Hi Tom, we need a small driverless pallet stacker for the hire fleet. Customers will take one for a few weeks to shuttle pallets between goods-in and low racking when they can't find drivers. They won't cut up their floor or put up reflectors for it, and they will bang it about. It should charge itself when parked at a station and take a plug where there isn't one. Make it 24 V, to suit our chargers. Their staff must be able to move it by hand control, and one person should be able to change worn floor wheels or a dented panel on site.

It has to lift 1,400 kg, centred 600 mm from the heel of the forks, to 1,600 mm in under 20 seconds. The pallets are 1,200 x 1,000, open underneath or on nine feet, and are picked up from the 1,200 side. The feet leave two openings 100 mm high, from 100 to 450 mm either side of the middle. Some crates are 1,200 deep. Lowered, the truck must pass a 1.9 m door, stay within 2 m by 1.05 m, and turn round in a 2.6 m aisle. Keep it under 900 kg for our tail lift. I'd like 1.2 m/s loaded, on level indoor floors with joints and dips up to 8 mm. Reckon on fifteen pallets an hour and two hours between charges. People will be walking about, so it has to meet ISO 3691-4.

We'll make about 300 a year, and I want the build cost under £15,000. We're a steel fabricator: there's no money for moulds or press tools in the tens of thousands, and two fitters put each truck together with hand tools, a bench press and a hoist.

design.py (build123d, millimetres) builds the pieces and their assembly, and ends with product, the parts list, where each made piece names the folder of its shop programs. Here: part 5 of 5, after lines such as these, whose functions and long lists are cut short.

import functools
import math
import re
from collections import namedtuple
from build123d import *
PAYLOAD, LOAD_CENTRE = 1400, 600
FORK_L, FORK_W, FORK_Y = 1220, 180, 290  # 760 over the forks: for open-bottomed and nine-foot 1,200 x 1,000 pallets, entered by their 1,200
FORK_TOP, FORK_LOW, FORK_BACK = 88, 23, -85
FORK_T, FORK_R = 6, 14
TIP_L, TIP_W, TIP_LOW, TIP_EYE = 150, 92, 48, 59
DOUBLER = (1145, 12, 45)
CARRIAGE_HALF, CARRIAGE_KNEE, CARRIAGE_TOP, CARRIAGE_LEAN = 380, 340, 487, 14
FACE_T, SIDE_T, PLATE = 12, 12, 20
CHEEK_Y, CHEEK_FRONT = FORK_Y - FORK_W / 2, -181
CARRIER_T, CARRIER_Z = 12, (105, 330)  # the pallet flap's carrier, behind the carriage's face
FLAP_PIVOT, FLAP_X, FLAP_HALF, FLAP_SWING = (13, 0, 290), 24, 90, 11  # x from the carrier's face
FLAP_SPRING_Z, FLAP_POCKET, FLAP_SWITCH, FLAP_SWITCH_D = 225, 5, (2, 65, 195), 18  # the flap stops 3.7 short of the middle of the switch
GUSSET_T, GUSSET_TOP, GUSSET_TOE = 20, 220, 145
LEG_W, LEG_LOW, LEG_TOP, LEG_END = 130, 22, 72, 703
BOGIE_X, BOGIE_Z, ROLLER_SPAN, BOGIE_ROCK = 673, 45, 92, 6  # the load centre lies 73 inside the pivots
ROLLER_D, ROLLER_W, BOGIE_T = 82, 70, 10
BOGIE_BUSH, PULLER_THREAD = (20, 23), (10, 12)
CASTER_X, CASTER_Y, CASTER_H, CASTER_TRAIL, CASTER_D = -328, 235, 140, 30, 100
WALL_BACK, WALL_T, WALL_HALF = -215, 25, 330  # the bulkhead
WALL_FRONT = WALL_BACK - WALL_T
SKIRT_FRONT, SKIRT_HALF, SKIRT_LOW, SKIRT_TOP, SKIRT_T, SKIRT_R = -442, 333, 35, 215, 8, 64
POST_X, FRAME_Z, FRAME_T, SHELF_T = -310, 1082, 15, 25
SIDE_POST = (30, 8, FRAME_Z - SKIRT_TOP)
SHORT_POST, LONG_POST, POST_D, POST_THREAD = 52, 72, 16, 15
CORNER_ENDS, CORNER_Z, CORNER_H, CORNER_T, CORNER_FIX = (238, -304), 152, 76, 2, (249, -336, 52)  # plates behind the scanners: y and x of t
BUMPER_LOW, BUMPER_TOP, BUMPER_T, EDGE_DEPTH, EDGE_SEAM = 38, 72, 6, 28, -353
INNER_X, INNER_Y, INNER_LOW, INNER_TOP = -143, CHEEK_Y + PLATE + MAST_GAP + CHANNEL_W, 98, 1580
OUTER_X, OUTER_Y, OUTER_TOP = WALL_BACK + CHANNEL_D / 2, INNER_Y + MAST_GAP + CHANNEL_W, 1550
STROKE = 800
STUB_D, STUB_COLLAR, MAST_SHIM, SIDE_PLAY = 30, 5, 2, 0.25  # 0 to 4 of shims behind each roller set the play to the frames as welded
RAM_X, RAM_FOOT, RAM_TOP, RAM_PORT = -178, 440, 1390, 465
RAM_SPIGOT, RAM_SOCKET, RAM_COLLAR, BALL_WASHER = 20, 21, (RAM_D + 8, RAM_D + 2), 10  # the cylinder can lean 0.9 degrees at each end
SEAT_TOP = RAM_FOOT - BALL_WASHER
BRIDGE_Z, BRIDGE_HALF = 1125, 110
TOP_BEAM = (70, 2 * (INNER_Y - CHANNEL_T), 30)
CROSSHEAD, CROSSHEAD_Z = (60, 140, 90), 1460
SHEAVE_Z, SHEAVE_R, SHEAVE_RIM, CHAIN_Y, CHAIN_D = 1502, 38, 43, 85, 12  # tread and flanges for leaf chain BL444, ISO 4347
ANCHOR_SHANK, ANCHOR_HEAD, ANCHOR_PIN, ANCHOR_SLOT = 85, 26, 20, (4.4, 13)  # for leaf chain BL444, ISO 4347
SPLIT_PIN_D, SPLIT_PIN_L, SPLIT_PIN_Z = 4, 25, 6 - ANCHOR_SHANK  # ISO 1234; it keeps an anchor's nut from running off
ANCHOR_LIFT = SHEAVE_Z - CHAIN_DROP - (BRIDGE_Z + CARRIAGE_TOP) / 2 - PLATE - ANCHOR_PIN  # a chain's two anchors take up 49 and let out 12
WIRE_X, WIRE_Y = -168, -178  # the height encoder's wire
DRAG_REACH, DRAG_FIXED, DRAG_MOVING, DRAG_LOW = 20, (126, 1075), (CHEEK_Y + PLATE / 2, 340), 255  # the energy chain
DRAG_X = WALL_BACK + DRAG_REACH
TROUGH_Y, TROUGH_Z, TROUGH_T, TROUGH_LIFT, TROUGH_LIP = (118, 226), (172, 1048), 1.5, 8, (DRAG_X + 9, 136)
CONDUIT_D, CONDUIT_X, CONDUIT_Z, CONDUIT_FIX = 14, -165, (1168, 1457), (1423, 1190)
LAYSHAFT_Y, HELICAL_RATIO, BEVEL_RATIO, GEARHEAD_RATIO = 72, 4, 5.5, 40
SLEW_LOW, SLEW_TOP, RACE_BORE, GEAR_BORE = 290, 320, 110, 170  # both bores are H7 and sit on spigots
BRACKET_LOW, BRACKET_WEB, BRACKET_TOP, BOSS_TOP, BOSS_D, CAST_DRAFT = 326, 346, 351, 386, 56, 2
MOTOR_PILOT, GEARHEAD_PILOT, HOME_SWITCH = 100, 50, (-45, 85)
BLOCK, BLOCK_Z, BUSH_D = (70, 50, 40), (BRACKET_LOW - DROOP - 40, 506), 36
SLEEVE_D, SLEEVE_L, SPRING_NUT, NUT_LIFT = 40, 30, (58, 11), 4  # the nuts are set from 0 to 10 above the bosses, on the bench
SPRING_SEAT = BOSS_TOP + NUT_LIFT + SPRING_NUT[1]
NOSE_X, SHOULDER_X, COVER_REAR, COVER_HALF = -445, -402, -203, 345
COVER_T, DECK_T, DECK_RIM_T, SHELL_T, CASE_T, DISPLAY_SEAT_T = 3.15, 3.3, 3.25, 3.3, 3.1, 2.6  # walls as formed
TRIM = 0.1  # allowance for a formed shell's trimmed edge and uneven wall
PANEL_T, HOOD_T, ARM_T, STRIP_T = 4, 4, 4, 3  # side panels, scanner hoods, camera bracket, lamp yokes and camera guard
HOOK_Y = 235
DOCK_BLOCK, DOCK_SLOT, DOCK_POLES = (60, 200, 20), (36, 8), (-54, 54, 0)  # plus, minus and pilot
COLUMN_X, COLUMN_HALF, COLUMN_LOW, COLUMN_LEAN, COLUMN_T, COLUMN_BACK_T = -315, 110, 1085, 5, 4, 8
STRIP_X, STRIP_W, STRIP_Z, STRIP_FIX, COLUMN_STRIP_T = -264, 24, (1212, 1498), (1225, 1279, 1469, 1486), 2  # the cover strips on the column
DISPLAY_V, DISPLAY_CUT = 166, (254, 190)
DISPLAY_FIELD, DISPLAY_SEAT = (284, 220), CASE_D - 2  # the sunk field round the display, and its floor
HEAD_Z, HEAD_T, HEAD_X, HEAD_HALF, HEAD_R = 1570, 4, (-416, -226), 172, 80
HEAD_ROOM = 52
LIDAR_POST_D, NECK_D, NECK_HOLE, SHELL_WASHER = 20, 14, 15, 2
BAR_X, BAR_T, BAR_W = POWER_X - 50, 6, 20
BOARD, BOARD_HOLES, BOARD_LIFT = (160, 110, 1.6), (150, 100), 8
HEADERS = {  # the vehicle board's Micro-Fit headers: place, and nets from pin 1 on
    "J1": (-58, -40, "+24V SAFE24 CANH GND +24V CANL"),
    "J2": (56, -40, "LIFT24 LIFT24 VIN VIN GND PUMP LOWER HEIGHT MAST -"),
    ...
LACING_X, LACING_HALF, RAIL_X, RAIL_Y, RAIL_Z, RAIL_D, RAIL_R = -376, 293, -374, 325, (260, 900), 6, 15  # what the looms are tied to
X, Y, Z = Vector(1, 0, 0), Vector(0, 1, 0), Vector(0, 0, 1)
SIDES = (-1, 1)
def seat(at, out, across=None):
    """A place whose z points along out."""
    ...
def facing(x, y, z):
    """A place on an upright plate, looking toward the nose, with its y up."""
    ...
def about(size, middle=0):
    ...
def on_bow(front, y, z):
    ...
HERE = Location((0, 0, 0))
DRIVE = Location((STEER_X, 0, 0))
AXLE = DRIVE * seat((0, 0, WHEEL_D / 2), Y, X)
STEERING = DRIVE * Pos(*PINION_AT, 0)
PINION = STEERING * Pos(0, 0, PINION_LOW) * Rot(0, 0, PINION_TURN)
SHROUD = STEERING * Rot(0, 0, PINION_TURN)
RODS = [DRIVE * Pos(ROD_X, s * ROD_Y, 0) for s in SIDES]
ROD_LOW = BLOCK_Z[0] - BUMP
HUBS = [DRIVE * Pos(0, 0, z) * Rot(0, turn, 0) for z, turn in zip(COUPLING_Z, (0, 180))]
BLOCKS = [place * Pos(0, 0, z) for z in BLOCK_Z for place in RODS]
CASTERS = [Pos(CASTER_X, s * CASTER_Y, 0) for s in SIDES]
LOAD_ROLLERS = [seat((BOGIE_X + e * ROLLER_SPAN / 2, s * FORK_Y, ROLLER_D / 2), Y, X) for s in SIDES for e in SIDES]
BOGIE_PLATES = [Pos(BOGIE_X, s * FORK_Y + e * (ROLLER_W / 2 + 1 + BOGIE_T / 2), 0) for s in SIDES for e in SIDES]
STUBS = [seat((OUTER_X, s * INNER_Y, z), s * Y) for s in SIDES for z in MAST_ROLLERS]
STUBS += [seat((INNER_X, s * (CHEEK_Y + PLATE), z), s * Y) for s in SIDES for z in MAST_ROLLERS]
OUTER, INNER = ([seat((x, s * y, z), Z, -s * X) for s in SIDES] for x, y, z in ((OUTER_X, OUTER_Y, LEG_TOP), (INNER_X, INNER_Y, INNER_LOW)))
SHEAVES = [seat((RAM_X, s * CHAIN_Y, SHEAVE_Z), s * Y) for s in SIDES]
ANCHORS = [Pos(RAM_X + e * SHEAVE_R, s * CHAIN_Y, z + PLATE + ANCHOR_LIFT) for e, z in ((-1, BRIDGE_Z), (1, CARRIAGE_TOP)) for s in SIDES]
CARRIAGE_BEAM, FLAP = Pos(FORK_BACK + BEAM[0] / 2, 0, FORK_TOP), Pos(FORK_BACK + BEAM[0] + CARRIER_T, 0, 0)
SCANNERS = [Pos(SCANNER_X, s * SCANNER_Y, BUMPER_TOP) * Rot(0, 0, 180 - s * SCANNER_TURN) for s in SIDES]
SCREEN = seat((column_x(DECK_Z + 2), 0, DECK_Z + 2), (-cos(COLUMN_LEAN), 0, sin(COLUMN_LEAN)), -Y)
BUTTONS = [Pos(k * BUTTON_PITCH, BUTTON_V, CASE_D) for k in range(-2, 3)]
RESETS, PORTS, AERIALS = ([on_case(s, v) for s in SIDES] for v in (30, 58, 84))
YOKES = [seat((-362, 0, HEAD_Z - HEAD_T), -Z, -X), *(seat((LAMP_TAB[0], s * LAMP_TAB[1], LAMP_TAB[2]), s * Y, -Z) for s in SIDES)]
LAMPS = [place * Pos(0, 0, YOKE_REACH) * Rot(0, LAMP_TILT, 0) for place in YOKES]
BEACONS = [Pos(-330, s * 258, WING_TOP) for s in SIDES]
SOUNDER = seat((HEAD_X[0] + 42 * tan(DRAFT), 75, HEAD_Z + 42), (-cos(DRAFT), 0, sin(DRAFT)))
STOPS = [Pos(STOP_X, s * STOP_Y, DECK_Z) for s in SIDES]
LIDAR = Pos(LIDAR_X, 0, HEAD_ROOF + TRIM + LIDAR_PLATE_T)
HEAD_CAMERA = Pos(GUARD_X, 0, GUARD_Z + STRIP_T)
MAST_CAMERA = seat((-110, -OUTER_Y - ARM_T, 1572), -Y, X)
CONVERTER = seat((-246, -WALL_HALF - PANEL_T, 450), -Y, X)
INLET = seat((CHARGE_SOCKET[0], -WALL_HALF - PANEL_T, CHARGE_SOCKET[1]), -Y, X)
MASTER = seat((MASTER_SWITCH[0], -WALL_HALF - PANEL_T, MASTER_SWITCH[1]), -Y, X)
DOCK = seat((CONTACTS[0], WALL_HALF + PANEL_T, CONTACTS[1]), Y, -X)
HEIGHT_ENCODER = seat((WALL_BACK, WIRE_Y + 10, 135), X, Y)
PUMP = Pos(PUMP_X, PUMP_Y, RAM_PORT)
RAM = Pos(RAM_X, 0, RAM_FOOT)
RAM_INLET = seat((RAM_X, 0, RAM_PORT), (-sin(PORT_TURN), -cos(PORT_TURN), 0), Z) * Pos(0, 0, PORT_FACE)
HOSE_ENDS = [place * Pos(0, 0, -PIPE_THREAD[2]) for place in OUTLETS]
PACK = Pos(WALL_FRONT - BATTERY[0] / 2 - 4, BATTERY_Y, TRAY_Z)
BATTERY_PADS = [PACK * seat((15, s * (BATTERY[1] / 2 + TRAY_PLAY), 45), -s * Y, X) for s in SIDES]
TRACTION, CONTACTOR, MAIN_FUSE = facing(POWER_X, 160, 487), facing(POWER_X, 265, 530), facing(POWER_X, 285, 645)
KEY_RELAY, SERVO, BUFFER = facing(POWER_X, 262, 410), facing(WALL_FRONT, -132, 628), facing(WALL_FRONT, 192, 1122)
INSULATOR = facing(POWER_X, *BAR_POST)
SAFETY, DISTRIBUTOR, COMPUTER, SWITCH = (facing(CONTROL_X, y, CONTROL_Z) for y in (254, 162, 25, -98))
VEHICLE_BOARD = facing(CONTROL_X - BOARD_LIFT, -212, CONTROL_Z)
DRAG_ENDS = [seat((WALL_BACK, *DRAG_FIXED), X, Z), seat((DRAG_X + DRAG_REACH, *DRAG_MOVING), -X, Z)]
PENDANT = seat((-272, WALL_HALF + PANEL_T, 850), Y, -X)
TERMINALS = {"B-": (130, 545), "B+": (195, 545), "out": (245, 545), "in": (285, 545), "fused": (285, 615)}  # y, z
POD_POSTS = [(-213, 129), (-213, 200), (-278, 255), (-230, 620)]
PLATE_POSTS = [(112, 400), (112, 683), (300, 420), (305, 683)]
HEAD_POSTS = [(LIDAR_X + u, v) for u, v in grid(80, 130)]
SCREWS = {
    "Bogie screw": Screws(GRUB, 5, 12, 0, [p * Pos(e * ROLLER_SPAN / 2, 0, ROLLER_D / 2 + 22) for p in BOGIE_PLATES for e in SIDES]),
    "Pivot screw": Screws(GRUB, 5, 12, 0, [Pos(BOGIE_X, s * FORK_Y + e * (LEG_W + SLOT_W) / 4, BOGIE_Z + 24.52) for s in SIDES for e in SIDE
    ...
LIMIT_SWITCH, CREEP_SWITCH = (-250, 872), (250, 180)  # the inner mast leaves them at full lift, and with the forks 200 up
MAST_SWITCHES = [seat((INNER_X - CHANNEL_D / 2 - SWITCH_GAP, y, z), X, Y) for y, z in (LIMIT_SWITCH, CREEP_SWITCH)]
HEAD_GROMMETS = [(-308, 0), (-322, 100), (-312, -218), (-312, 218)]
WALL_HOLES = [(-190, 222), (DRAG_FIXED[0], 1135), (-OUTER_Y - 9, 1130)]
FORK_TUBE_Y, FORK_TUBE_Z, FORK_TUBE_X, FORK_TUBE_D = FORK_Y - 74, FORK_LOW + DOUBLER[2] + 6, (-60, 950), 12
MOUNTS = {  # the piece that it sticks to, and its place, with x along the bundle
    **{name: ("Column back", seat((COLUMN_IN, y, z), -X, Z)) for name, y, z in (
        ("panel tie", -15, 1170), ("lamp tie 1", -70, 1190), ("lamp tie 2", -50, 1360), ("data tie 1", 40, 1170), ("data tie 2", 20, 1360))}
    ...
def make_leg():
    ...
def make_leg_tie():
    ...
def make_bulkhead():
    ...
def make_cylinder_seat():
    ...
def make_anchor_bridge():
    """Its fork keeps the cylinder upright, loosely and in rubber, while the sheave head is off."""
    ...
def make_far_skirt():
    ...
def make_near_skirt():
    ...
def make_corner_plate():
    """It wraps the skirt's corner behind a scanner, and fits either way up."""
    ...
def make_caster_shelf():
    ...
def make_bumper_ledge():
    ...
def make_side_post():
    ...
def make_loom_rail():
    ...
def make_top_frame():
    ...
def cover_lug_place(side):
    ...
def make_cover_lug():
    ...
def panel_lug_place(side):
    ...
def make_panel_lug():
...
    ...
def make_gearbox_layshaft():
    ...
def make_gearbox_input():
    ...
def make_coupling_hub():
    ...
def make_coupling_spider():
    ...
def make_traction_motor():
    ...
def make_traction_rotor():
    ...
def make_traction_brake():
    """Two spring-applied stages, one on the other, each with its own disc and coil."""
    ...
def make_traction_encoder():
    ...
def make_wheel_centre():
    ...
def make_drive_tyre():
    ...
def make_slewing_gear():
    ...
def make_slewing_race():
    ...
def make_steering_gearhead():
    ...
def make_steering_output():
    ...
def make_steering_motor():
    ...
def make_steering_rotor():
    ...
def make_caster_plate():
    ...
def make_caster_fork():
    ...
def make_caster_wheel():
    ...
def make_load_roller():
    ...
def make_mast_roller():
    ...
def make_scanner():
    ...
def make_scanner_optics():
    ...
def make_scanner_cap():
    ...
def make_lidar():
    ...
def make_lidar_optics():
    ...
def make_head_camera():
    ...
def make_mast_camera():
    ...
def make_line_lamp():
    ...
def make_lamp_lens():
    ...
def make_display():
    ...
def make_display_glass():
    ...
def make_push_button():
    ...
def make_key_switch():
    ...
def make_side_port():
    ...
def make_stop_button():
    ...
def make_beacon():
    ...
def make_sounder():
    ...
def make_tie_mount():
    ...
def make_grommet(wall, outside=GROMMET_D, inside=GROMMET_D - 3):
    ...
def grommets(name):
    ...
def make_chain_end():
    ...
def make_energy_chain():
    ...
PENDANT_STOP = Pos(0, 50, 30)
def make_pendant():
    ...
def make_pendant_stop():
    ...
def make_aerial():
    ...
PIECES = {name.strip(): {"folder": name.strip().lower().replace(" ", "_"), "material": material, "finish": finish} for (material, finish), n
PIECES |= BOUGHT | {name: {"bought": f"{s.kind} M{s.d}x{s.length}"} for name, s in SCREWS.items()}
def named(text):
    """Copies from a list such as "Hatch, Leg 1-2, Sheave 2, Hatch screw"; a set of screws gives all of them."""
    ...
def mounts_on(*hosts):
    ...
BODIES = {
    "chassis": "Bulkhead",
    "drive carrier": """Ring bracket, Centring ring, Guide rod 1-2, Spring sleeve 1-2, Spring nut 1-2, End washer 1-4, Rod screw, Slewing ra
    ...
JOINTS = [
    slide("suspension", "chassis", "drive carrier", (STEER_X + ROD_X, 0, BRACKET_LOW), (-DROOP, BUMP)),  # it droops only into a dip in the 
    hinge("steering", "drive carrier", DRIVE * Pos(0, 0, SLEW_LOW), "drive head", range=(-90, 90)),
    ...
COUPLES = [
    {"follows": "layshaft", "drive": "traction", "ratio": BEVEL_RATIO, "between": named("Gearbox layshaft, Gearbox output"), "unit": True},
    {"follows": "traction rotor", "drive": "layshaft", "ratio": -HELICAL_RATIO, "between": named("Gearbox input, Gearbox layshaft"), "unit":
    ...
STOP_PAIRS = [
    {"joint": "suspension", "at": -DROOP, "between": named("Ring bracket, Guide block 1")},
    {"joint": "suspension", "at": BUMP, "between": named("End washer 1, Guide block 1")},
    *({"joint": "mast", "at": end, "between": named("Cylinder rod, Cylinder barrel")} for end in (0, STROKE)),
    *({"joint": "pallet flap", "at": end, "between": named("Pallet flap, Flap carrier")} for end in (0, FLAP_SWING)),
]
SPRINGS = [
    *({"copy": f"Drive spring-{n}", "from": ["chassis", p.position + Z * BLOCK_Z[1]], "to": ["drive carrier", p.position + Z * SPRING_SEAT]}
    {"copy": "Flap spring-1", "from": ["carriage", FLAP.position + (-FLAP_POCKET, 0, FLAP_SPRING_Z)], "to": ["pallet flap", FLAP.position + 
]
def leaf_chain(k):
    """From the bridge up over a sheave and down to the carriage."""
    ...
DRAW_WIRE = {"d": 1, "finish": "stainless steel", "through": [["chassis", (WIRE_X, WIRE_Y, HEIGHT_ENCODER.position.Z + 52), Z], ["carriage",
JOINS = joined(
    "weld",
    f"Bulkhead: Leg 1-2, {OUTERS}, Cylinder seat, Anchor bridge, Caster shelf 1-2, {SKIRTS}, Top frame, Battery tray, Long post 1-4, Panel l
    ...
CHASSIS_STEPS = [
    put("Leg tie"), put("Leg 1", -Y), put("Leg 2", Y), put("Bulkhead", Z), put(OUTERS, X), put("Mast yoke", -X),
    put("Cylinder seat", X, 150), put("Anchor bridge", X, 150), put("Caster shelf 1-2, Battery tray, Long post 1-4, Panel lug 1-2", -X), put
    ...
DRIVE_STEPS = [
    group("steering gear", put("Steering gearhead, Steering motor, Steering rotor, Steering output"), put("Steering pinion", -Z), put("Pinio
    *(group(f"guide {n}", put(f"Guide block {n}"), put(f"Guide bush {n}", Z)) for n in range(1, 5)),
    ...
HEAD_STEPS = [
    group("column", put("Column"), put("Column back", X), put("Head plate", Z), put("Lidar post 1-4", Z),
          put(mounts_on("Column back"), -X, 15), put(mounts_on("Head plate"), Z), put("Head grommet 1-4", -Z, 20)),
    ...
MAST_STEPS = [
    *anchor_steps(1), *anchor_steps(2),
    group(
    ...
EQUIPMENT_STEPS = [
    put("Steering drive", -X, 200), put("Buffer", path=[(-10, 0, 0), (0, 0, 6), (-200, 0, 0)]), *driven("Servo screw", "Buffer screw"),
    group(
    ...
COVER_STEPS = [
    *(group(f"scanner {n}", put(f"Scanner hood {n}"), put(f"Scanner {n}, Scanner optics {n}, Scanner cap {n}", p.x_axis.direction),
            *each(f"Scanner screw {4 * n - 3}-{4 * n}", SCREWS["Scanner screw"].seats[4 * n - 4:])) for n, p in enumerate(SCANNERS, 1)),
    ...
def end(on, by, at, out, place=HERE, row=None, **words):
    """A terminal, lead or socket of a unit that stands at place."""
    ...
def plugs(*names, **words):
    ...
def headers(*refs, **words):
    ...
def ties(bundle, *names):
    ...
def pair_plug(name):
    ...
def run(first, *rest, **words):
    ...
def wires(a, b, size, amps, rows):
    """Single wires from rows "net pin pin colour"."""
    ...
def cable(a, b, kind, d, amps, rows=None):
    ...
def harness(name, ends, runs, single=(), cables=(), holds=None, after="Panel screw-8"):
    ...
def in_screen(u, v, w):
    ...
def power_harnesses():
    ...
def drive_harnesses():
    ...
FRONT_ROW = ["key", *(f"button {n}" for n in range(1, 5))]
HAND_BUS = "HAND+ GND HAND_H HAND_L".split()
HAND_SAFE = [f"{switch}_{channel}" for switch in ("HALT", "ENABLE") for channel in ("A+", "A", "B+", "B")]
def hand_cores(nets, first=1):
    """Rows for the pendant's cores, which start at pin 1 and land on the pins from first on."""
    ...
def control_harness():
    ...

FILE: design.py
def bench_harnesses():
    """The looms of screen and deck. The deck's lead lets it come forward by a hand's width, which uncovers the plug."""
    switches = ["Key switch", *(f"Push button {n}" for n in range(1, 5)), "Reset button 1", "Reset button 2"]
    on_screen, on_deck = (named(mounts_on(host))[-1] for host in ("Display", "Deck"))
    screen = harness(
        "Screen loom", pair_plug("screen") | {
            name: end(copy, "solder", (0, 0, -16), -Z, SCREEN * place, X, pitch=3 if name == "key" else 6) for name, copy, place in zip([*FRONT_ROW, "reset 1", "reset 2"], switches, BUTTONS + RESETS)},
        [run("screen plug", in_screen(26, 112, -42), in_screen(20, 136, -12), "screen tie"), *(run("screen tie", in_screen(0.75 * place.position.X, 44, 10), name) for name, place in zip(FRONT_ROW, BUTTONS)),
         *(run("screen tie", in_screen(s * 55, 54, 12), in_screen(s * 110, 48, 14), f"reset {n}", cover="twisted") for n, s in enumerate(SIDES, 1))],
        [wires("screen plug", "key", "AWG22", 0.1, "KEY+ 1 1 orange, KEY_ON 2 2 yellow"), wires("screen plug", "key", "AWG24", 0.01, "MODE+ 3 3 red, AUTO 4 4 green, MANUAL 5 5 white"),
         *(wires("screen plug", f"button {n}", "AWG24", 0.01, f"VIN {2 * n + 4} 1 red, KEY{n} {2 * n + 5} 2 white") for n in range(1, 5)),
         *(wires("screen plug", f"reset {n}", "AWG24", 0.01, f"RESET{n}+ {2 * n + 12} 1 red, RESET{n} {2 * n + 13} 2 white") for n in (1, 2))], holds=ties(8, "screen tie"), after=on_screen)
    port = harness(
        "Pendant port lead", pair_plug("hand") | {"pendant port": end("Pendant port", "lead", (0, 0, -14), -Z, SCREEN * PORTS[0], X)},
        [run("hand plug", in_screen(-6, 105, -38), in_screen(-35, 112, -5), in_screen(-70, 75, 14), "pendant port")],
        cables=[cable("hand plug", "pendant port", "6x2x0.14 twisted-pair cable", 6, 0.1, hand_cores(HAND_BUS + HAND_SAFE))], after=on_screen)
    deck = harness(
        "Deck loom", pair_plug("deck") | {f"stop {n}": end(f"Stop button {n}", "screw", (0, 0, -39), -Z, place, X, pitch=4) for n, place in enumerate(STOPS, 1)},
        [run("deck plug", (-256, -185, 1150), (-272, -140, 1152), (-292, -165, 1152), (-305, -205, 1154), (-326, -190, 1158), "deck tie 1", cover="sleeve"), run("deck tie 1", "deck tie 2", cover="sleeve"),
         *(run(f"deck tie {n}", (-310, s * 225, 1135), (-275, s * 255, 1110), f"stop {n}") for n, s in enumerate(SIDES, 1))],
        [wires("deck plug", "stop 1", "AWG22", 0.05, "STOP_A 1 1 orange, STOP_B 2 3 grey"), wires("stop 1", "stop 2", "AWG22", 0.05, "LINK_A 2 1 orange, LINK_B 4 3 grey"),
         wires("stop 2", "deck plug", "AWG22", 0.05, "SAFE_A 2 3 orange, SAFE_B 4 4 grey")], holds=ties(5, "deck tie 1", "deck tie 2"), after=on_deck)
    return [screen, port, deck]


def head_harnesses():
    below, above = HEAD_Z - 14, HEAD_Z + 12
    ends = headers("J4") | {
        **{f"line {n}": end(f"Line lamp {n}", "M5 3", (20 * s, 0, -6), s * X, place, Y) for n, s, place in zip((1, 2, 3), (-1, 1, 1), LAMPS)},
        **{f"status {n}": end(f"Status lamp {n}", "screw", (0, 0, -14), -Z, place, X, pitch=5) for n, place in enumerate(BEACONS, 1)},
        "sounder": end("Sounder", "screw", (0, 0, -24), -Z, SOUNDER, X, pitch=5)}
    lamps = harness(
        "Lamp loom", ends,
        [run("J4", (-290, -110, 1100), "lamp tie 1", cover="spiral"), run("lamp tie 1", "lamp tie 2", cover="ties"), run("lamp tie 2", (-258, -32, below), "head tie 3", cover="spiral"),
         *(run("head tie 3", (-354, y, above), f"head tie {n}", cover="ties") for n, y in ((1, -62), (2, 20))), run("head tie 3", (-356, 20, 1605), "sounder"),
         run("head tie 3", (-338, -14, above + 6), (*HEAD_GROMMETS[0], above), (*HEAD_GROMMETS[0], below), "line 1", cover="sleeve"),
         *(run(f"head tie {n}", (*HEAD_GROMMETS[n + 1], above - 6), (*HEAD_GROMMETS[n + 1], below), f"line {n + 1}", cover="sleeve") for n in (1, 2)),
         *(run(f"head tie {n}", (-350, s * 200, above), f"status {n}") for n, s in enumerate(SIDES, 1))],
        [wires("J4", name, "AWG26", 0.25, f"VIN {k} 1 red, {net} {k + 6} 2 black") for k, (name, net) in enumerate(zip(list(ends)[1:], HEADERS["J4"][2].split()[6:]), 1)],
        holds=ties(7, "lamp tie 1", "lamp tie 2", "head tie 3") | ties(4, "head tie 1", "head tie 2"))
    leads = {"pc display": "display", "pc camera": "head camera", "pc service": "service port", "pc aerial far": "aerial 1", "pc aerial near": "aerial 2", "lan 2": "lidar"}
    kinds = [("USB cable", 4, 1.4), ("USB cable", 4, 0.4), ("USB cable", 4, 0.5), ("coax RG178", 1.8, 0), ("coax RG178", 1.8, 0), ("slim Cat6", 4, 0.45)]
    data = harness(
        "Data loom", plugs("display", *leads) | {
            "head camera": end("Head camera", "USB-C", (13, 52, 6), X, HEAD_CAMERA, Y), "lidar": end("Lidar", "M12 8", (30, 0, 0), -Z, LIDAR),
            "service port": end("Service port", "USB-C", (0, 0, -14), -Z, SCREEN * PORTS[1], X),
            **{f"aerial {n}": end(f"Aerial {n}", "SMA", (0, 0, -11), -Z, SCREEN * place) for n, place in enumerate(AERIALS, 1)}},
        [*(run(name, "data tie 1") for name in leads), run("data tie 1", "display"), run("data tie 1", in_screen(50, 62, 0), "service port"),
         *(run("data tie 1", in_screen(s * 55, 84, 2), f"aerial {n}") for n, s in enumerate(SIDES, 1)), run("data tie 1", "data tie 2"), run("data tie 2", "lidar"),
         run("data tie 2", (-262, 25, above), (-292, 62, 1608), (*HEAD_GROMMETS[1], above - 4), (*HEAD_GROMMETS[1], below + 4), (-330, 78, 1534), "head camera")],
        cables=[cable(a, b, *kind) for (a, b), kind in zip(leads.items(), kinds)], holds=ties(11, "data tie 1") | ties(8, "data tie 2"))
    patch = harness("Patch lead", plugs("pc lan", "lan 1"), [run("pc lan", "lan 1")], cables=[cable("pc lan", "lan 1", "slim Cat6", 4, 0)])
    tube = [(CONDUIT_X, -OUTER_Y - 7, z) for z in CONDUIT_Z]
    camera = harness(
        "Mast camera lead", plugs("lan 3", fitted_in_place=True) | {"mast camera": end("Mast camera", "lead", (-19, -10, 14), -X, MAST_CAMERA)},
        [run("lan 3", (-355, -130, 1075), (-335, -230, 1120), (-295, -300, 1130), (WALL_FRONT, *WALL_HOLES[2]), (WALL_BACK, *WALL_HOLES[2]), *tube, "mast camera")],
        cables=[cable("lan 3", "mast camera", "slim Cat6", 4, 0.35)])
    cord = harness(
        "Pendant cord", {"pendant plug": end("Pendant port", "mould", (0, 0, 20), Z, SCREEN * PORTS[0]), "pendant": end("Pendant", "mould", (0, 75, 15), Y, PENDANT)},
        [run("pendant plug", (-345, 245, 1192), (-360, 318, 1162), (-380, 356, 1110), (-376, 356, 1030), "pendant", cover="spiral")],  # a coiled cord that pulls out to 2 m, laid along its axis
        cables=[cable("pendant plug", "pendant", "6x2x0.14 twisted-pair cable", 6, 0.1, hand_cores(HAND_BUS + HAND_SAFE))], after="Pendant-1")
    return [lamps, data, patch, camera, cord]

def fork_harness():
    chain = {f"chain {n}": {"by": f"Chain end-{n}", "at": (place * Pos(0, 0, DRAG_REACH)).position, "along": -Z} for n, place in enumerate(DRAG_ENDS, 1)}
    tubes = [[(x, s * FORK_TUBE_Y, FORK_TUBE_Z) for x in (FORK_TUBE_X[0] - 8, 200, 500, 800, FORK_TUBE_X[1] + 5)] for s in SIDES]
    ends = headers("J3", fitted_in_place=True) | {"pallet": end("Pallet switch", "M8 3", Vector(FLAP_SWITCH) - X * SENSOR_L, -X, FLAP, Z, exit=Y)}
    ends |= {f"tip {n}": end(f"Tip sensor {n}", "M5 3", (FORK_L - 1 - SENSOR_L, s * FORK_Y, TIP_EYE), -X, fitted_in_place=True, keyed="length") for n, s in enumerate(SIDES, 1)}
    runs = [
        run("J3", (-292, -200, 1105), "fork tie 1"), run("fork tie 1", "fork tie 2"), run("fork tie 2", (-268, 115, 1130), (WALL_FRONT, *WALL_HOLES[1]), (WALL_BACK - 3, *WALL_HOLES[1]), "chain 1"),
        run("chain 1", *((DRAG_X, y, DRAG_LOW) for y, _ in (DRAG_FIXED, DRAG_MOVING)), "chain 2", chain=True), run("chain 2", (-193, CHEEK_Y + 1, 378), "cheek tie 1"), run("cheek tie 1", "cheek tie 2"), *(run("cheek tie 2", f"beam tie {n}") for n in (3, 4)),
        *(run(f"beam tie {n + 1}", f"beam tie {n}") for n in (1, 2)),
        run("cheek tie 2", (-112, 160, 205), "pallet"), run("beam tie 1", (-97, -198, 90), (-92, -213, 76), *tubes[0], "tip tie 1"), run("beam tie 4", (-97, 198, 78), (-90, 215, 75), *tubes[1], "tip tie 2"),
        *(run(f"tip tie {n}", f"tip {n}") for n in (1, 2))]
    cables = [cable("J3", name, "3x0.14 robot cable", 3.2, 0.03, f"VIN {k} 1 brown, GND {k + 4} 3 blue, {name.upper().replace(' ', '')} {k + 7} 2 black") for k, name in enumerate(("tip 1", "tip 2", "pallet"), 1)]
    return harness("Fork loom", ends, runs, cables=cables, holds=chain | ties(8, "fork tie 1", "fork tie 2", "cheek tie 1", "cheek tie 2") | ties(4, "tip tie 1", "tip tie 2", *(f"beam tie {n}" for n in range(1, 5))))


def plain(data):
    """The same data, with tuples and vectors as lists and floats rounded."""
    if isinstance(data, dict):
        return {key: plain(value) for key, value in data.items()}
    if isinstance(data, (list, tuple, Vector)):
        return [plain(item) for item in data]
    return round(data, 4) + 0.0 if isinstance(data, float) else data


def at_each(places, piece, base=HERE):
    return [base * place * piece for place in places]


if __name__ == "__main__":
    both = [Pos(0, s * FORK_Y, 0) for s in SIDES]
    bearings = [p * seat((0, 0, s * ROLLER_W / 2), -s * Z) for p in LOAD_ROLLERS for s in SIDES]
    flap_y = FLAP_HALF - 3.5
    short_post, end_washer, sensor, fuse, port = make_short_post(), make_end_washer(), make_barrel_sensor(), make_branch_fuse(), make_side_port()
    button, case_nut, ring_nut = make_push_button(), make_ring(19, 24, -CASE_T - 4, -CASE_T), make_ring(22, 29, -6, 0)
    assembly = Compound(children=[
        HERE * make_bulkhead(),  # Bulkhead
        *at_each(both, make_leg()),  # Leg
        Pos(-128, 0, LEG_LOW) * make_leg_tie(),  # Leg tie
        OUTER[0] * make_near_outer_channel(),  # Near outer channel
        OUTER[1] * make_far_outer_channel(),  # Far outer channel
        HERE * make_mast_yoke(),  # Mast yoke
        Pos(RAM_X, 0, SEAT_TOP) * make_cylinder_seat(),  # Cylinder seat
        HERE * make_anchor_bridge(),  # Anchor bridge
        *at_each([Pos(0, 0, CASTER_H + SHELF_T / 2) * Rot(turn, 0, 0) for turn in (180, 0)], make_caster_shelf()),  # Caster shelf
        HERE * make_near_skirt(),  # Near skirt
        HERE * make_far_skirt(),  # Far skirt
        *at_each([Pos(0, 0, BUMPER_TOP - BUMPER_T - 5) * Rot(turn, 0, 0) for turn in (180, 0)], make_bumper_ledge()),  # Bumper ledge
        *at_each([Pos(POST_X, s * (WALL_HALF - SIDE_POST[1] / 2), SKIRT_TOP) for s in SIDES], make_side_post()),  # Side post
        *at_each([Pos(RAIL_X, s * RAIL_Y, RAIL_Z[0]) for s in SIDES], make_loom_rail()),  # Loom rail
        HERE * make_top_frame(),  # Top frame
        *at_each([cover_lug_place(s) for s in SIDES], make_cover_lug()),  # Cover lug
        *at_each([panel_lug_place(s) for s in SIDES], make_panel_lug()),  # Panel lug
        HERE * make_battery_tray(),  # Battery tray
        *at_each([seat((WALL_FRONT, y, z), -X) for y, z in PLATE_POSTS], make_long_post()),  # Long post
        *at_each(BOGIE_PLATES, make_bogie_plate()),  # Bogie plate
        *at_each([p * seat((0, 0, BOGIE_Z), Y) for p in BOGIE_PLATES], make_ring(BOGIE_BUSH[0], BOGIE_BUSH[1] + 0.05, *about(BOGIE_T))),  # Bogie bush
        *at_each([seat((BOGIE_X, s * FORK_Y + e * LEG_W / 2, BOGIE_Z), -e * Y) for s in SIDES for e in SIDES], make_bogie_pin()),  # Bogie pin
        *at_each([p * Pos(0, 0, -ROLLER_AXLE[-1][1] / 2) for p in LOAD_ROLLERS], make_roller_axle()),  # Roller axle
        *at_each(LOAD_ROLLERS, make_load_roller()),  # Load roller
        *at_each(bearings, make_ring(20, 28.6, 0, 14)),  # Roller bearing inner
        *at_each(bearings, make_ring(29.2, 47, 0, 14)),  # Roller bearing outer
        *at_each(bearings, make_ring(20.1, 28, -1, 0)),  # Roller shim
        *screws("Bogie screw"),  # Bogie screw
        *screws("Pivot screw"),  # Pivot screw
        *at_each(CASTERS, make_caster_plate()),  # Caster plate
        *at_each(CASTERS, make_caster_fork()),  # Caster fork
        *at_each([p * seat((CASTER_TRAIL, 0, CASTER_D / 2), Y) for p in CASTERS], make_caster_wheel()),  # Caster wheel
        *screws("Caster screw"),  # Caster screw
        DRIVE * make_ring_bracket(),  # Ring bracket
        DRIVE * Pos(0, 0, BRACKET_LOW) * make_centring_ring(),  # Centring ring
        *at_each([p * Pos(0, 0, ROD_LOW) for p in RODS], make_guide_rod()),  # Guide rod
        *at_each(BLOCKS, make_guide_block()),  # Guide block
        *at_each(BLOCKS, make_guide_bush()),  # Guide bush
        *at_each([p * Pos(0, 0, BLOCK[2]) * Rot(180, 0, 0) for p in BLOCKS[:2]] + BLOCKS[2:], make_block_shim()),  # Block shim
        *at_each([p * Pos(0, 0, BOSS_TOP) for p in RODS], make_spring_sleeve()),  # Spring sleeve
        *at_each([p * Pos(0, 0, BOSS_TOP + NUT_LIFT) for p in RODS], make_spring_nut()),  # Spring nut
        *at_each([p * Pos(0, 0, SPRING_SEAT) for p in RODS], make_drive_spring()),  # Drive spring
        *[p * Pos(0, 0, -6) * end_washer for name in ("Rod screw", "Axle screw", "Cylinder screw") for p in SCREWS[name].seats],  # End washer
        *screws("Rod screw"),  # Rod screw
        *screws("Block screw"),  # Block screw
        DRIVE * make_slewing_race(),  # Slewing race
        DRIVE * make_slewing_gear(),  # Slewing gear
        *screws("Slewing screw"),  # Slewing screw
        *screws("Gear ring screw"),  # Gear ring screw
        DRIVE * make_gearbox_case(),  # Gearbox case
        DRIVE * make_gearbox_input(),  # Gearbox input
        *at_each(HUBS, make_coupling_hub()),  # Coupling hub
        *screws("Hub screw"),  # Hub screw
        HUBS[0] * make_coupling_spider(),  # Coupling spider
        DRIVE * Pos(0, LAYSHAFT_Y, 0) * make_gearbox_layshaft(),  # Gearbox layshaft
        AXLE * make_gearbox_output(),  # Gearbox output
        AXLE * make_wheel_centre(),  # Wheel centre
        AXLE * make_drive_tyre(),  # Drive tyre
        *screws("Wheel screw"),  # Wheel screw
        DRIVE * make_traction_motor(),  # Traction motor
        DRIVE * make_traction_rotor(),  # Traction rotor
        DRIVE * make_traction_brake(),  # Traction brake
        DRIVE * make_traction_encoder(),  # Traction encoder
        *screws("Motor screw"),  # Motor screw
        STEERING * make_steering_gearhead(),  # Steering gearhead
        STEERING * make_steering_motor(),  # Steering motor
        STEERING * make_steering_rotor(),  # Steering rotor
        PINION * make_steering_output(),  # Steering output
        PINION * make_steering_pinion(),  # Steering pinion
        PINION * Pos(0, 0, -3) * make_pinion_washer(),  # Pinion washer
        *screws("Pinion screw"),  # Pinion screw
        *screws("Gearhead screw"),  # Gearhead screw
        SHROUD * make_pinion_shroud(),  # Pinion shroud
        *screws("Shroud screw"),  # Shroud screw
        DRIVE * seat((*HOME_SWITCH, SLEW_TOP + 2), -Z) * sensor,  # Home switch
        INNER[0] * make_near_inner_channel(),  # Near inner channel
        INNER[1] * make_far_inner_channel(),  # Far inner channel
        HERE * make_mast_foot(),  # Mast foot
        Pos(INNER_X, 0, INNER_TOP - TOP_BEAM[2]) * make_top_beam(),  # Top beam
        Pos(RAM_X, 0, CROSSHEAD_Z) * make_crosshead(),  # Crosshead
        *screws("Beam screw"),  # Beam screw
        seat((RAM_X, -SHEAVE_AXLE[-1][1] / 2, SHEAVE_Z), Y) * make_sheave_axle(),  # Sheave axle
        *at_each(SHEAVES, make_sheave()),  # Sheave
        *at_each(SHEAVES, make_ring(25, 35, -15, 15)),  # Sheave bearing inner
        *at_each(SHEAVES, make_ring(35.1, 47, -14.5, 14.5)),  # Sheave bearing outer
        *screws("Axle screw"),  # Axle screw
        *at_each(STUBS, make_roller_stub()),  # Roller stub
        *at_each(STUBS, make_ring(STUB_D + 0.1, 42, STUB_COLLAR, STUB_COLLAR + MAST_SHIM)),  # Mast shim
        *at_each(STUBS, make_ring(STUB_D, 53.9, STUB_COLLAR + MAST_SHIM, 25.5)),  # Mast roller race
        *at_each(STUBS, make_mast_roller()),  # Mast roller
        RAM * make_cylinder_barrel(),  # Cylinder barrel
        RAM * make_cylinder_rod(),  # Cylinder rod
        *at_each([Pos(RAM_X, 0, z - BALL_WASHER) for z in (RAM_FOOT, CROSSHEAD_Z)], make_spherical_washer()),  # Spherical washer
        Pos(RAM_X, 0, BRIDGE_Z + PLATE) * make_grommet(PLATE, *RAM_COLLAR),  # Cylinder collar
        *screws("Cylinder screw"),  # Cylinder screw
        *screws("Rod end screw"),  # Rod end screw
        *at_each(ANCHORS, make_chain_anchor()),  # Chain anchor
        *at_each([p * seat((0, 0, ANCHOR_PIN), Y) for p in ANCHORS], make_chain_pin()),  # Chain pin
        *at_each([p * seat((0, 14.2, ANCHOR_PIN), Y, -Z) for p in ANCHORS], make_pin_clip()),  # Pin clip
        *[p * Pos(0, 0, -ANCHOR_LIFT) * make_nut(16, 24, 8) for p in ANCHORS],  # Anchor lock nut
        *[p * Pos(0, 0, -ANCHOR_LIFT - PLATE - 14.8) * make_nut(16, 24, 14.8) for p in ANCHORS],  # Anchor nut
        *at_each([p * Pos(0, 0, SPLIT_PIN_Z) for p in ANCHORS], make_split_pin()),  # Split pin
        PUMP * make_pump_unit(),  # Pump unit
        *screws("Pump screw"),  # Pump screw
        RAM_INLET * make_ram_elbow(),  # Ram elbow
        *at_each(HOSE_ENDS, make_hose_end()),  # Hose end
        HEIGHT_ENCODER * make_height_encoder(),  # Height encoder
        Pos(WIRE_X, WIRE_Y, CARRIAGE_TOP) * make_wire_end(),  # Draw wire end
        *screws("Encoder screw"),  # Encoder screw
        MAST_SWITCHES[0] * sensor,  # Mast switch
        MAST_SWITCHES[1] * sensor,  # Creep switch
        *at_each(both, make_fork()),  # Fork
        *at_each([p * Pos(FORK_BACK + DOUBLER[0] / 2, s * (FORK_W / 2 - FORK_T - DOUBLER[1] / 2), FORK_LOW) for p in both for s in SIDES], make_fork_doubler()),  # Fork doubler
        *at_each([seat((FORK_TUBE_X[0], s * FORK_TUBE_Y, FORK_TUBE_Z), X) for s in SIDES], make_fork_tube()),  # Fork tube
        *at_each(both, make_fork_tip(), Pos(FORK_L - TIP_L, 0, 0)),  # Fork tip
        *[p * seat((FORK_L - 1, 0, TIP_EYE), X) * sensor for p in both],  # Tip sensor
        HERE * make_carriage_face(),  # Carriage face
        HERE * make_carriage_top(),  # Carriage top
        CARRIAGE_BEAM * make_carriage_beam(),  # Carriage beam
        *at_each([Pos(0, s * (CHEEK_Y + PLATE / 2), 0) for s in SIDES], make_carriage_cheek()),  # Carriage cheek
        *at_each([Pos(0, s * (CARRIAGE_HALF + SIDE_T / 2), 0) for s in SIDES], make_carriage_side()),  # Carriage side
        *at_each([Pos(0, s * (FORK_Y - (FORK_W + GUSSET_T) / 2), 0) for s in SIDES], make_heel_gusset()),  # Heel gusset
        FLAP * make_flap_carrier(),  # Flap carrier
        *screws("Carrier screw"),  # Carrier screw
        *at_each([Pos(0, s * (flap_y - 4), 0) for s in SIDES], make_flap_lug(), FLAP * Pos(FLAP_PIVOT)),  # Flap lug
        *[FLAP * Pos(FLAP_PIVOT) * seat((0, s * (flap_y - 8), 0), s * Y) * make_dowel(8, 14) for s in SIDES],  # Flap pin
        FLAP * make_pallet_flap(),  # Pallet flap
        FLAP * seat((-FLAP_POCKET, 0, FLAP_SPRING_Z), X) * make_flap_spring(),  # Flap spring
        FLAP * seat((FLAP_X, 0, FLAP_SPRING_Z), -X) * make_flap_peg(),  # Flap peg
        FLAP * seat(FLAP_SWITCH, X) * make_pallet_switch(),  # Pallet switch
        FLAP * seat((-CARRIER_T, *FLAP_SWITCH[1:]), -X) * make_nut(FLAP_SWITCH_D, 24, 4),  # Pallet switch nut
        *at_each([DRIVE * Pos(*HOME_SWITCH, BRACKET_TOP), *(seat((WALL_BACK, *at), X) for at in (LIMIT_SWITCH, CREEP_SWITCH))], make_nut(12, 17, 4)),  # Switch nut
        *[p * seat((FORK_L - FORK_T, 0, TIP_EYE), -X, Y) * make_nut(12, 17, 4) for p in both],  # Switch nut
        PACK * make_battery(),  # Battery
        *at_each(BATTERY_PADS, make_battery_pad()),  # Battery pad
        HERE * make_battery_strap(),  # Battery strap
        *screws("Strap screw"),  # Strap screw
        *screws("Tray screw"),  # Tray screw
        HERE * make_power_plate(),  # Power plate
        *screws("Power plate screw"),  # Power plate screw
        TRACTION * make_traction_controller(),  # Traction controller
        *screws("Controller screw"),  # Controller screw
        CONTACTOR * make_contactor(),  # Contactor
        MAIN_FUSE * make_main_fuse(),  # Main fuse
        KEY_RELAY * make_key_relay(),  # Key relay
        *screws("Switchgear screw"),  # Switchgear screw
        HERE * make_minus_bar(),  # Minus bar
        INSULATOR * make_bar_insulator(),  # Bar insulator
        *screws("Insulator screw"),  # Insulator screw
        HERE * make_plus_bar(),  # Plus bar
        HERE * make_link_bar(),  # Link bar
        *[facing(BAR_X - BAR_T, y, z) * make_nut(8, 13, 6.8) for y, z in TERMINALS.values()],  # Terminal nut
        *at_each([facing(BAR_X - BAR_T, y, z) for y, z in MINUS_STUDS], make_terminal_stud()),  # Terminal stud
        facing(BAR_X - BAR_T, *BRANCH_FUSES[0]) * fuse,  # Steering fuse
        facing(BAR_X - BAR_T, *BRANCH_FUSES[1]) * fuse,  # Pump fuse
        facing(BAR_X - BAR_T, *BRANCH_FUSES[2]) * fuse,  # Control fuse
        facing(BAR_X - BAR_T, *BRANCH_FUSES[3]) * fuse,  # Key fuse
        *[p * Pos(0, 0, LUG_T) * make_lug_nut(8) for p in (*DOCK_LUGS, *MINUS_LUGS, MAIN_LUG, *PUMP_LUGS)],  # Large lug nut
        *[p * Pos(0, 0, LUG_T) * make_lug_nut(6) for p in (*MOTOR_LUGS, *PHASE_LUGS, *FUSE_LUGS)],  # Small lug nut
        SERVO * make_steering_drive(),  # Steering drive
        *screws("Servo screw"),  # Servo screw
        BUFFER * make_buffer(),  # Buffer
        *screws("Buffer screw"),  # Buffer screw
        HERE * make_control_plate(),  # Control plate
        *screws("Control plate screw"),  # Control plate screw
        HERE * make_lacing_bar(),  # Lacing bar
        *screws("Lacing screw"),  # Lacing screw
        COMPUTER * make_computer(),  # Computer
        SWITCH * make_ethernet_switch(),  # Ethernet switch
        SAFETY * make_safety_controller(),  # Safety controller
        DISTRIBUTOR * make_distributor(),  # Distributor
        *screws("Module screw"),  # Module screw
        VEHICLE_BOARD * make_vehicle_board(),  # Vehicle board
        *[p * Pos(0, 0, -BOARD[2]) * make_ring(3.2, 6, -BOARD_LIFT, 0) for p in SCREWS["Board screw"].seats],  # Board spacer
        *screws("Board screw"),  # Board screw
        HERE * make_column(),  # Column
        HERE * make_column_back(),  # Column back
        HERE * make_head_plate(),  # Head plate
        *at_each([Pos(x, y, HEAD_Z) for x, y in HEAD_POSTS], make_lidar_post()),  # Lidar post
        *at_each([Pos(x, y, HEAD_Z + HEAD_ROOM) for x, y in HEAD_POSTS], make_ring(NECK_D, LIDAR_POST_D, -SHELL_WASHER, 0)),  # Shell washer
        *at_each([Pos(0, s * (COLUMN_HALF + COLUMN_STRIP_T / 2), 0) for s in SIDES], make_column_strip()),  # Column strip
        *screws("Strip screw"),  # Strip screw
        *screws("Column screw"),  # Column screw
        *screws("Yoke screw"),  # Yoke screw
        HERE * make_head_shell(),  # Head shell
        LIDAR * make_lidar_plate(),  # Lidar plate
        LIDAR * make_lidar(),  # Lidar
        LIDAR * make_lidar_optics(),  # Lidar optics
        *screws("Lidar screw"),  # Lidar screw
        *screws("Head screw"),  # Head screw
        *at_each(BEACONS, make_beacon()),  # Status lamp
        SOUNDER * make_sounder(),  # Sounder
        *[p * Pos(0, 0, -SHELL_T) * ring_nut for p in (*BEACONS, SOUNDER)],  # Head ring nut
        HERE * make_camera_guard(),  # Camera guard
        HEAD_CAMERA * make_head_camera(),  # Head camera
        *screws("Head camera screw"),  # Head camera screw
        *screws("Guard screw"),  # Guard screw
        *at_each(YOKES, make_lamp_yoke()),  # Lamp yoke
        *at_each(LAMPS, make_line_lamp()),  # Line lamp
        *at_each(LAMPS, make_lamp_lens()),  # Lamp lens
        *screws("Lamp yoke screw"),  # Lamp yoke screw
        *screws("Lamp screw"),  # Lamp screw
        SCREEN * make_screen_back(),  # Screen back
        *screws("Back plate screw"),  # Back plate screw
        SCREEN * make_screen_housing(),  # Screen housing
        SCREEN * make_display(),  # Display
        SCREEN * Pos(0, DISPLAY_V, DISPLAY_SEAT + 1) * make_display_glass(),  # Display glass
        *screws("Display screw"),  # Display screw
        SCREEN * BUTTONS[0] * make_key_switch(),  # Key switch
        *at_each(BUTTONS[1:], button, SCREEN),  # Push button
        *at_each(RESETS, button, SCREEN),  # Reset button
        SCREEN * PORTS[0] * port,  # Pendant port
        SCREEN * PORTS[1] * port,  # Service port
        *at_each(BUTTONS + RESETS + PORTS, case_nut, SCREEN),  # Button ring nut
        *at_each([p * Rot(0, 0, -s * 14) for s, p in zip(SIDES, AERIALS)], make_aerial(), SCREEN),  # Aerial
        *at_each(AERIALS, make_ring(10, 15, -CASE_T - 3, -CASE_T), SCREEN),  # Aerial ring nut
        HERE * make_camera_bracket(),  # Camera bracket
        MAST_CAMERA * make_mast_camera(),  # Mast camera
        *screws("Mast camera screw"),  # Mast camera screw
        *screws("Mast screw"),  # Mast screw
        Pos(CONDUIT_X, -OUTER_Y - 7, CONDUIT_Z[0]) * make_conduit(),  # Conduit
        *at_each([seat((CONDUIT_X, -OUTER_Y - 7, z), s * Z) for s, z in zip(SIDES, CONDUIT_Z)], make_conduit_bush()),  # Conduit bush
        *at_each([Pos(0, 0, z - CONDUIT_FIX[0]) for z in CONDUIT_FIX], make_conduit_bracket()),  # Conduit bracket
        *screws("Conduit screw"),  # Conduit screw
        HERE * make_fork_prop(),  # Fork prop
        *screws("Prop screw"),  # Prop screw
        HERE * make_bumper_plate(),  # Bumper plate
        HERE * make_bumper_rail(),  # Bumper rail
        HERE * make_contact_edge(),  # Contact edge
        *screws("Bumper screw"),  # Bumper screw
        *at_each(SCANNERS, make_scanner_hood()),  # Scanner hood
        *at_each(SCANNERS, make_scanner()),  # Scanner
        *at_each(SCANNERS, make_scanner_optics()),  # Scanner optics
        *at_each(SCANNERS, make_scanner_cap()),  # Scanner cap
        *screws("Scanner screw"),  # Scanner screw
        *screws("Hood screw"),  # Hood screw

        *at_each([Pos(0, 0, CORNER_Z) * Rot(turn, 0, 0) for turn in (180, 0)], make_corner_plate()),  # Corner plate
        *screws("Corner screw"),  # Corner screw
        HERE * make_hatch(),  # Hatch
        *screws("Hatch screw"),  # Hatch screw
        facing(SKIRT_FRONT - 4, 0, 199) * make_hatch_plate(),  # Hatch plate
        HERE * make_near_panel(),  # Near panel
        HERE * make_far_panel(),  # Far panel
        *screws("Panel screw"),  # Panel screw
        *[seat((x, -WALL_HALF - PANEL_T, z), -Y) * short_post for x, z in POD_POSTS],  # Short post
        seat((0, -WALL_HALF - PANEL_T - SHORT_POST, 0), -Y, X) * make_pod(),  # Pod
        *screws("Pod screw"),  # Pod screw
        CONVERTER * make_converter(),  # Converter
        *screws("Converter screw"),  # Converter screw
        INLET * make_charge_inlet(),  # Charge inlet
        *screws("Inlet screw"),  # Inlet screw
        MASTER * make_battery_switch(),  # Battery switch
        MASTER * make_switch_handle(),  # Switch handle
        MASTER * Pos(0, 0, -PANEL_T) * ring_nut,  # Switch ring nut
        seat((-240, -WALL_HALF - PANEL_T, 934), -Y, X) * make_rating_plate(),  # Rating plate
        DOCK * make_dock_block(),  # Dock block
        *at_each([Pos(0, v, DOCK_BLOCK[2] - DOCK_SLOT[1]) for v in DOCK_POLES], make_charge_contact(), DOCK),  # Charge contact
        *[DOCK * Pos(0, v, -6.8) * make_nut(8, 13, 6.8) for v in DOCK_POLES],  # Contact nut
        *screws("Dock screw"),  # Dock screw
        HERE * make_nose_cover(),  # Nose cover
        *at_each([on_bow(NOSE_X, s * HOOK_Y, SKIRT_TOP) * Pos(0, 0, -COVER_T) for s in SIDES], make_cover_hook()),  # Cover hook
        *screws("Cover screw"),  # Cover screw
        HERE * make_deck(),  # Deck
        *screws("Deck screw"),  # Deck screw
        *at_each(STOPS, make_ring(22.5, 60, TRIM, 1)),  # Stop plate
        *at_each([p * Pos(0, 0, 1) for p in STOPS], make_stop_button()),  # Stop button
        *[p * Pos(0, 0, -DECK_T) * ring_nut for p in STOPS],  # Stop ring nut
        PENDANT * make_pendant(),  # Pendant
        PENDANT * PENDANT_STOP * make_pendant_stop(),  # Pendant stop
        *at_each([place for _, place in MOUNTS.values()], make_tie_mount()),  # Tie mount
        *grommets("Head grommet"),  # Head grommet
        *grommets("Bulkhead grommet"),  # Bulkhead grommet
        *grommets("Skirt grommet"),  # Skirt grommet
        *grommets("Corner grommet"),  # Corner grommet
        *at_each(DRAG_ENDS, make_chain_end()),  # Chain end
        HERE * make_energy_chain(),  # Energy chain
        *screws("Chain end screw"),  # Chain end screw
        HERE * make_chain_trough(),  # Chain trough
        *[p * Pos(0, 0, -TROUGH_T) * make_ring(4.3, 10, -TROUGH_LIFT, 0) for p in SCREWS["Trough screw"].seats],  # Trough spacer
        *screws("Trough screw"),  # Trough screw
    ])

    product = plain({
        "name": "Slim driverless pallet stacker",
        "yearly": 300,
        "pieces": PIECES,
        "bodies": {name: named(text) for name, text in BODIES.items()},
        "joins": JOINS,
        "joints": JOINTS,
        "stops": STOP_PAIRS,
        "couples": COUPLES,
        "springs": SPRINGS,
        "cables": [leaf_chain(0), leaf_chain(1), DRAW_WIRE],
        "harnesses": [*power_harnesses(), *drive_harnesses(), control_harness(), *bench_harnesses(), *head_harnesses(), fork_harness()],
        "rolls": {"along": X, "driven_by": "traction", "wheels": [
            ["traction", "Drive tyre-1"], *([f"load roller {n}", f"Load roller-{n}"] for n in range(1, 5)), *([f"caster wheel {n}", f"Caster wheel-{n}"] for n in (1, 2))]},
        "drives": [
            {"joint": "traction", "by": named("Traction motor, Traction rotor"), "rated": 108, "peak": 300, "speed": 897, "brake": True, "with": "steering"},  # 1.8 m/s empty, the field weakened
            {"joint": "steering", "by": named("Steering motor, Steering rotor"), "rated": 155, "peak": 310, "speed": 90},
            {"joint": "mast", "by": named("Cylinder barrel, Cylinder rod"), "rated": 35000, "peak": 42000, "speed": 50, "brake": True},
        ],
        "tools": [{"on": "Fork-1", "at": (LOAD_CENTRE, 0, FORK_TOP), "payload_kg": PAYLOAD}],
        "carries": [{"on": named("Fork 1-2"), "newtons": round(PAYLOAD * 9.81)}],
        "order": CHASSIS_STEPS + DRIVE_STEPS + HEAD_STEPS + MAST_STEPS + EQUIPMENT_STEPS + COVER_STEPS,
        "show": [
            {"move": {"steering": 90}, "seconds": 0.8},
            {"move": {"steering": 0}, "seconds": 0.8},
            {"move": {"traction": 360}, "seconds": 1.2},
            {"move": {"pallet flap": FLAP_SWING}, "seconds": 0.3},
            {"move": {"mast": STROKE}, "seconds": 2},
            {"move": {"traction": 0, "pallet flap": 0}, "seconds": 1.2},
            {"move": {"mast": 0}, "seconds": 1.2},
        ],
        "spec": {"size": [1745, 920, None], "grams": 780000, "volts": 24},
    })
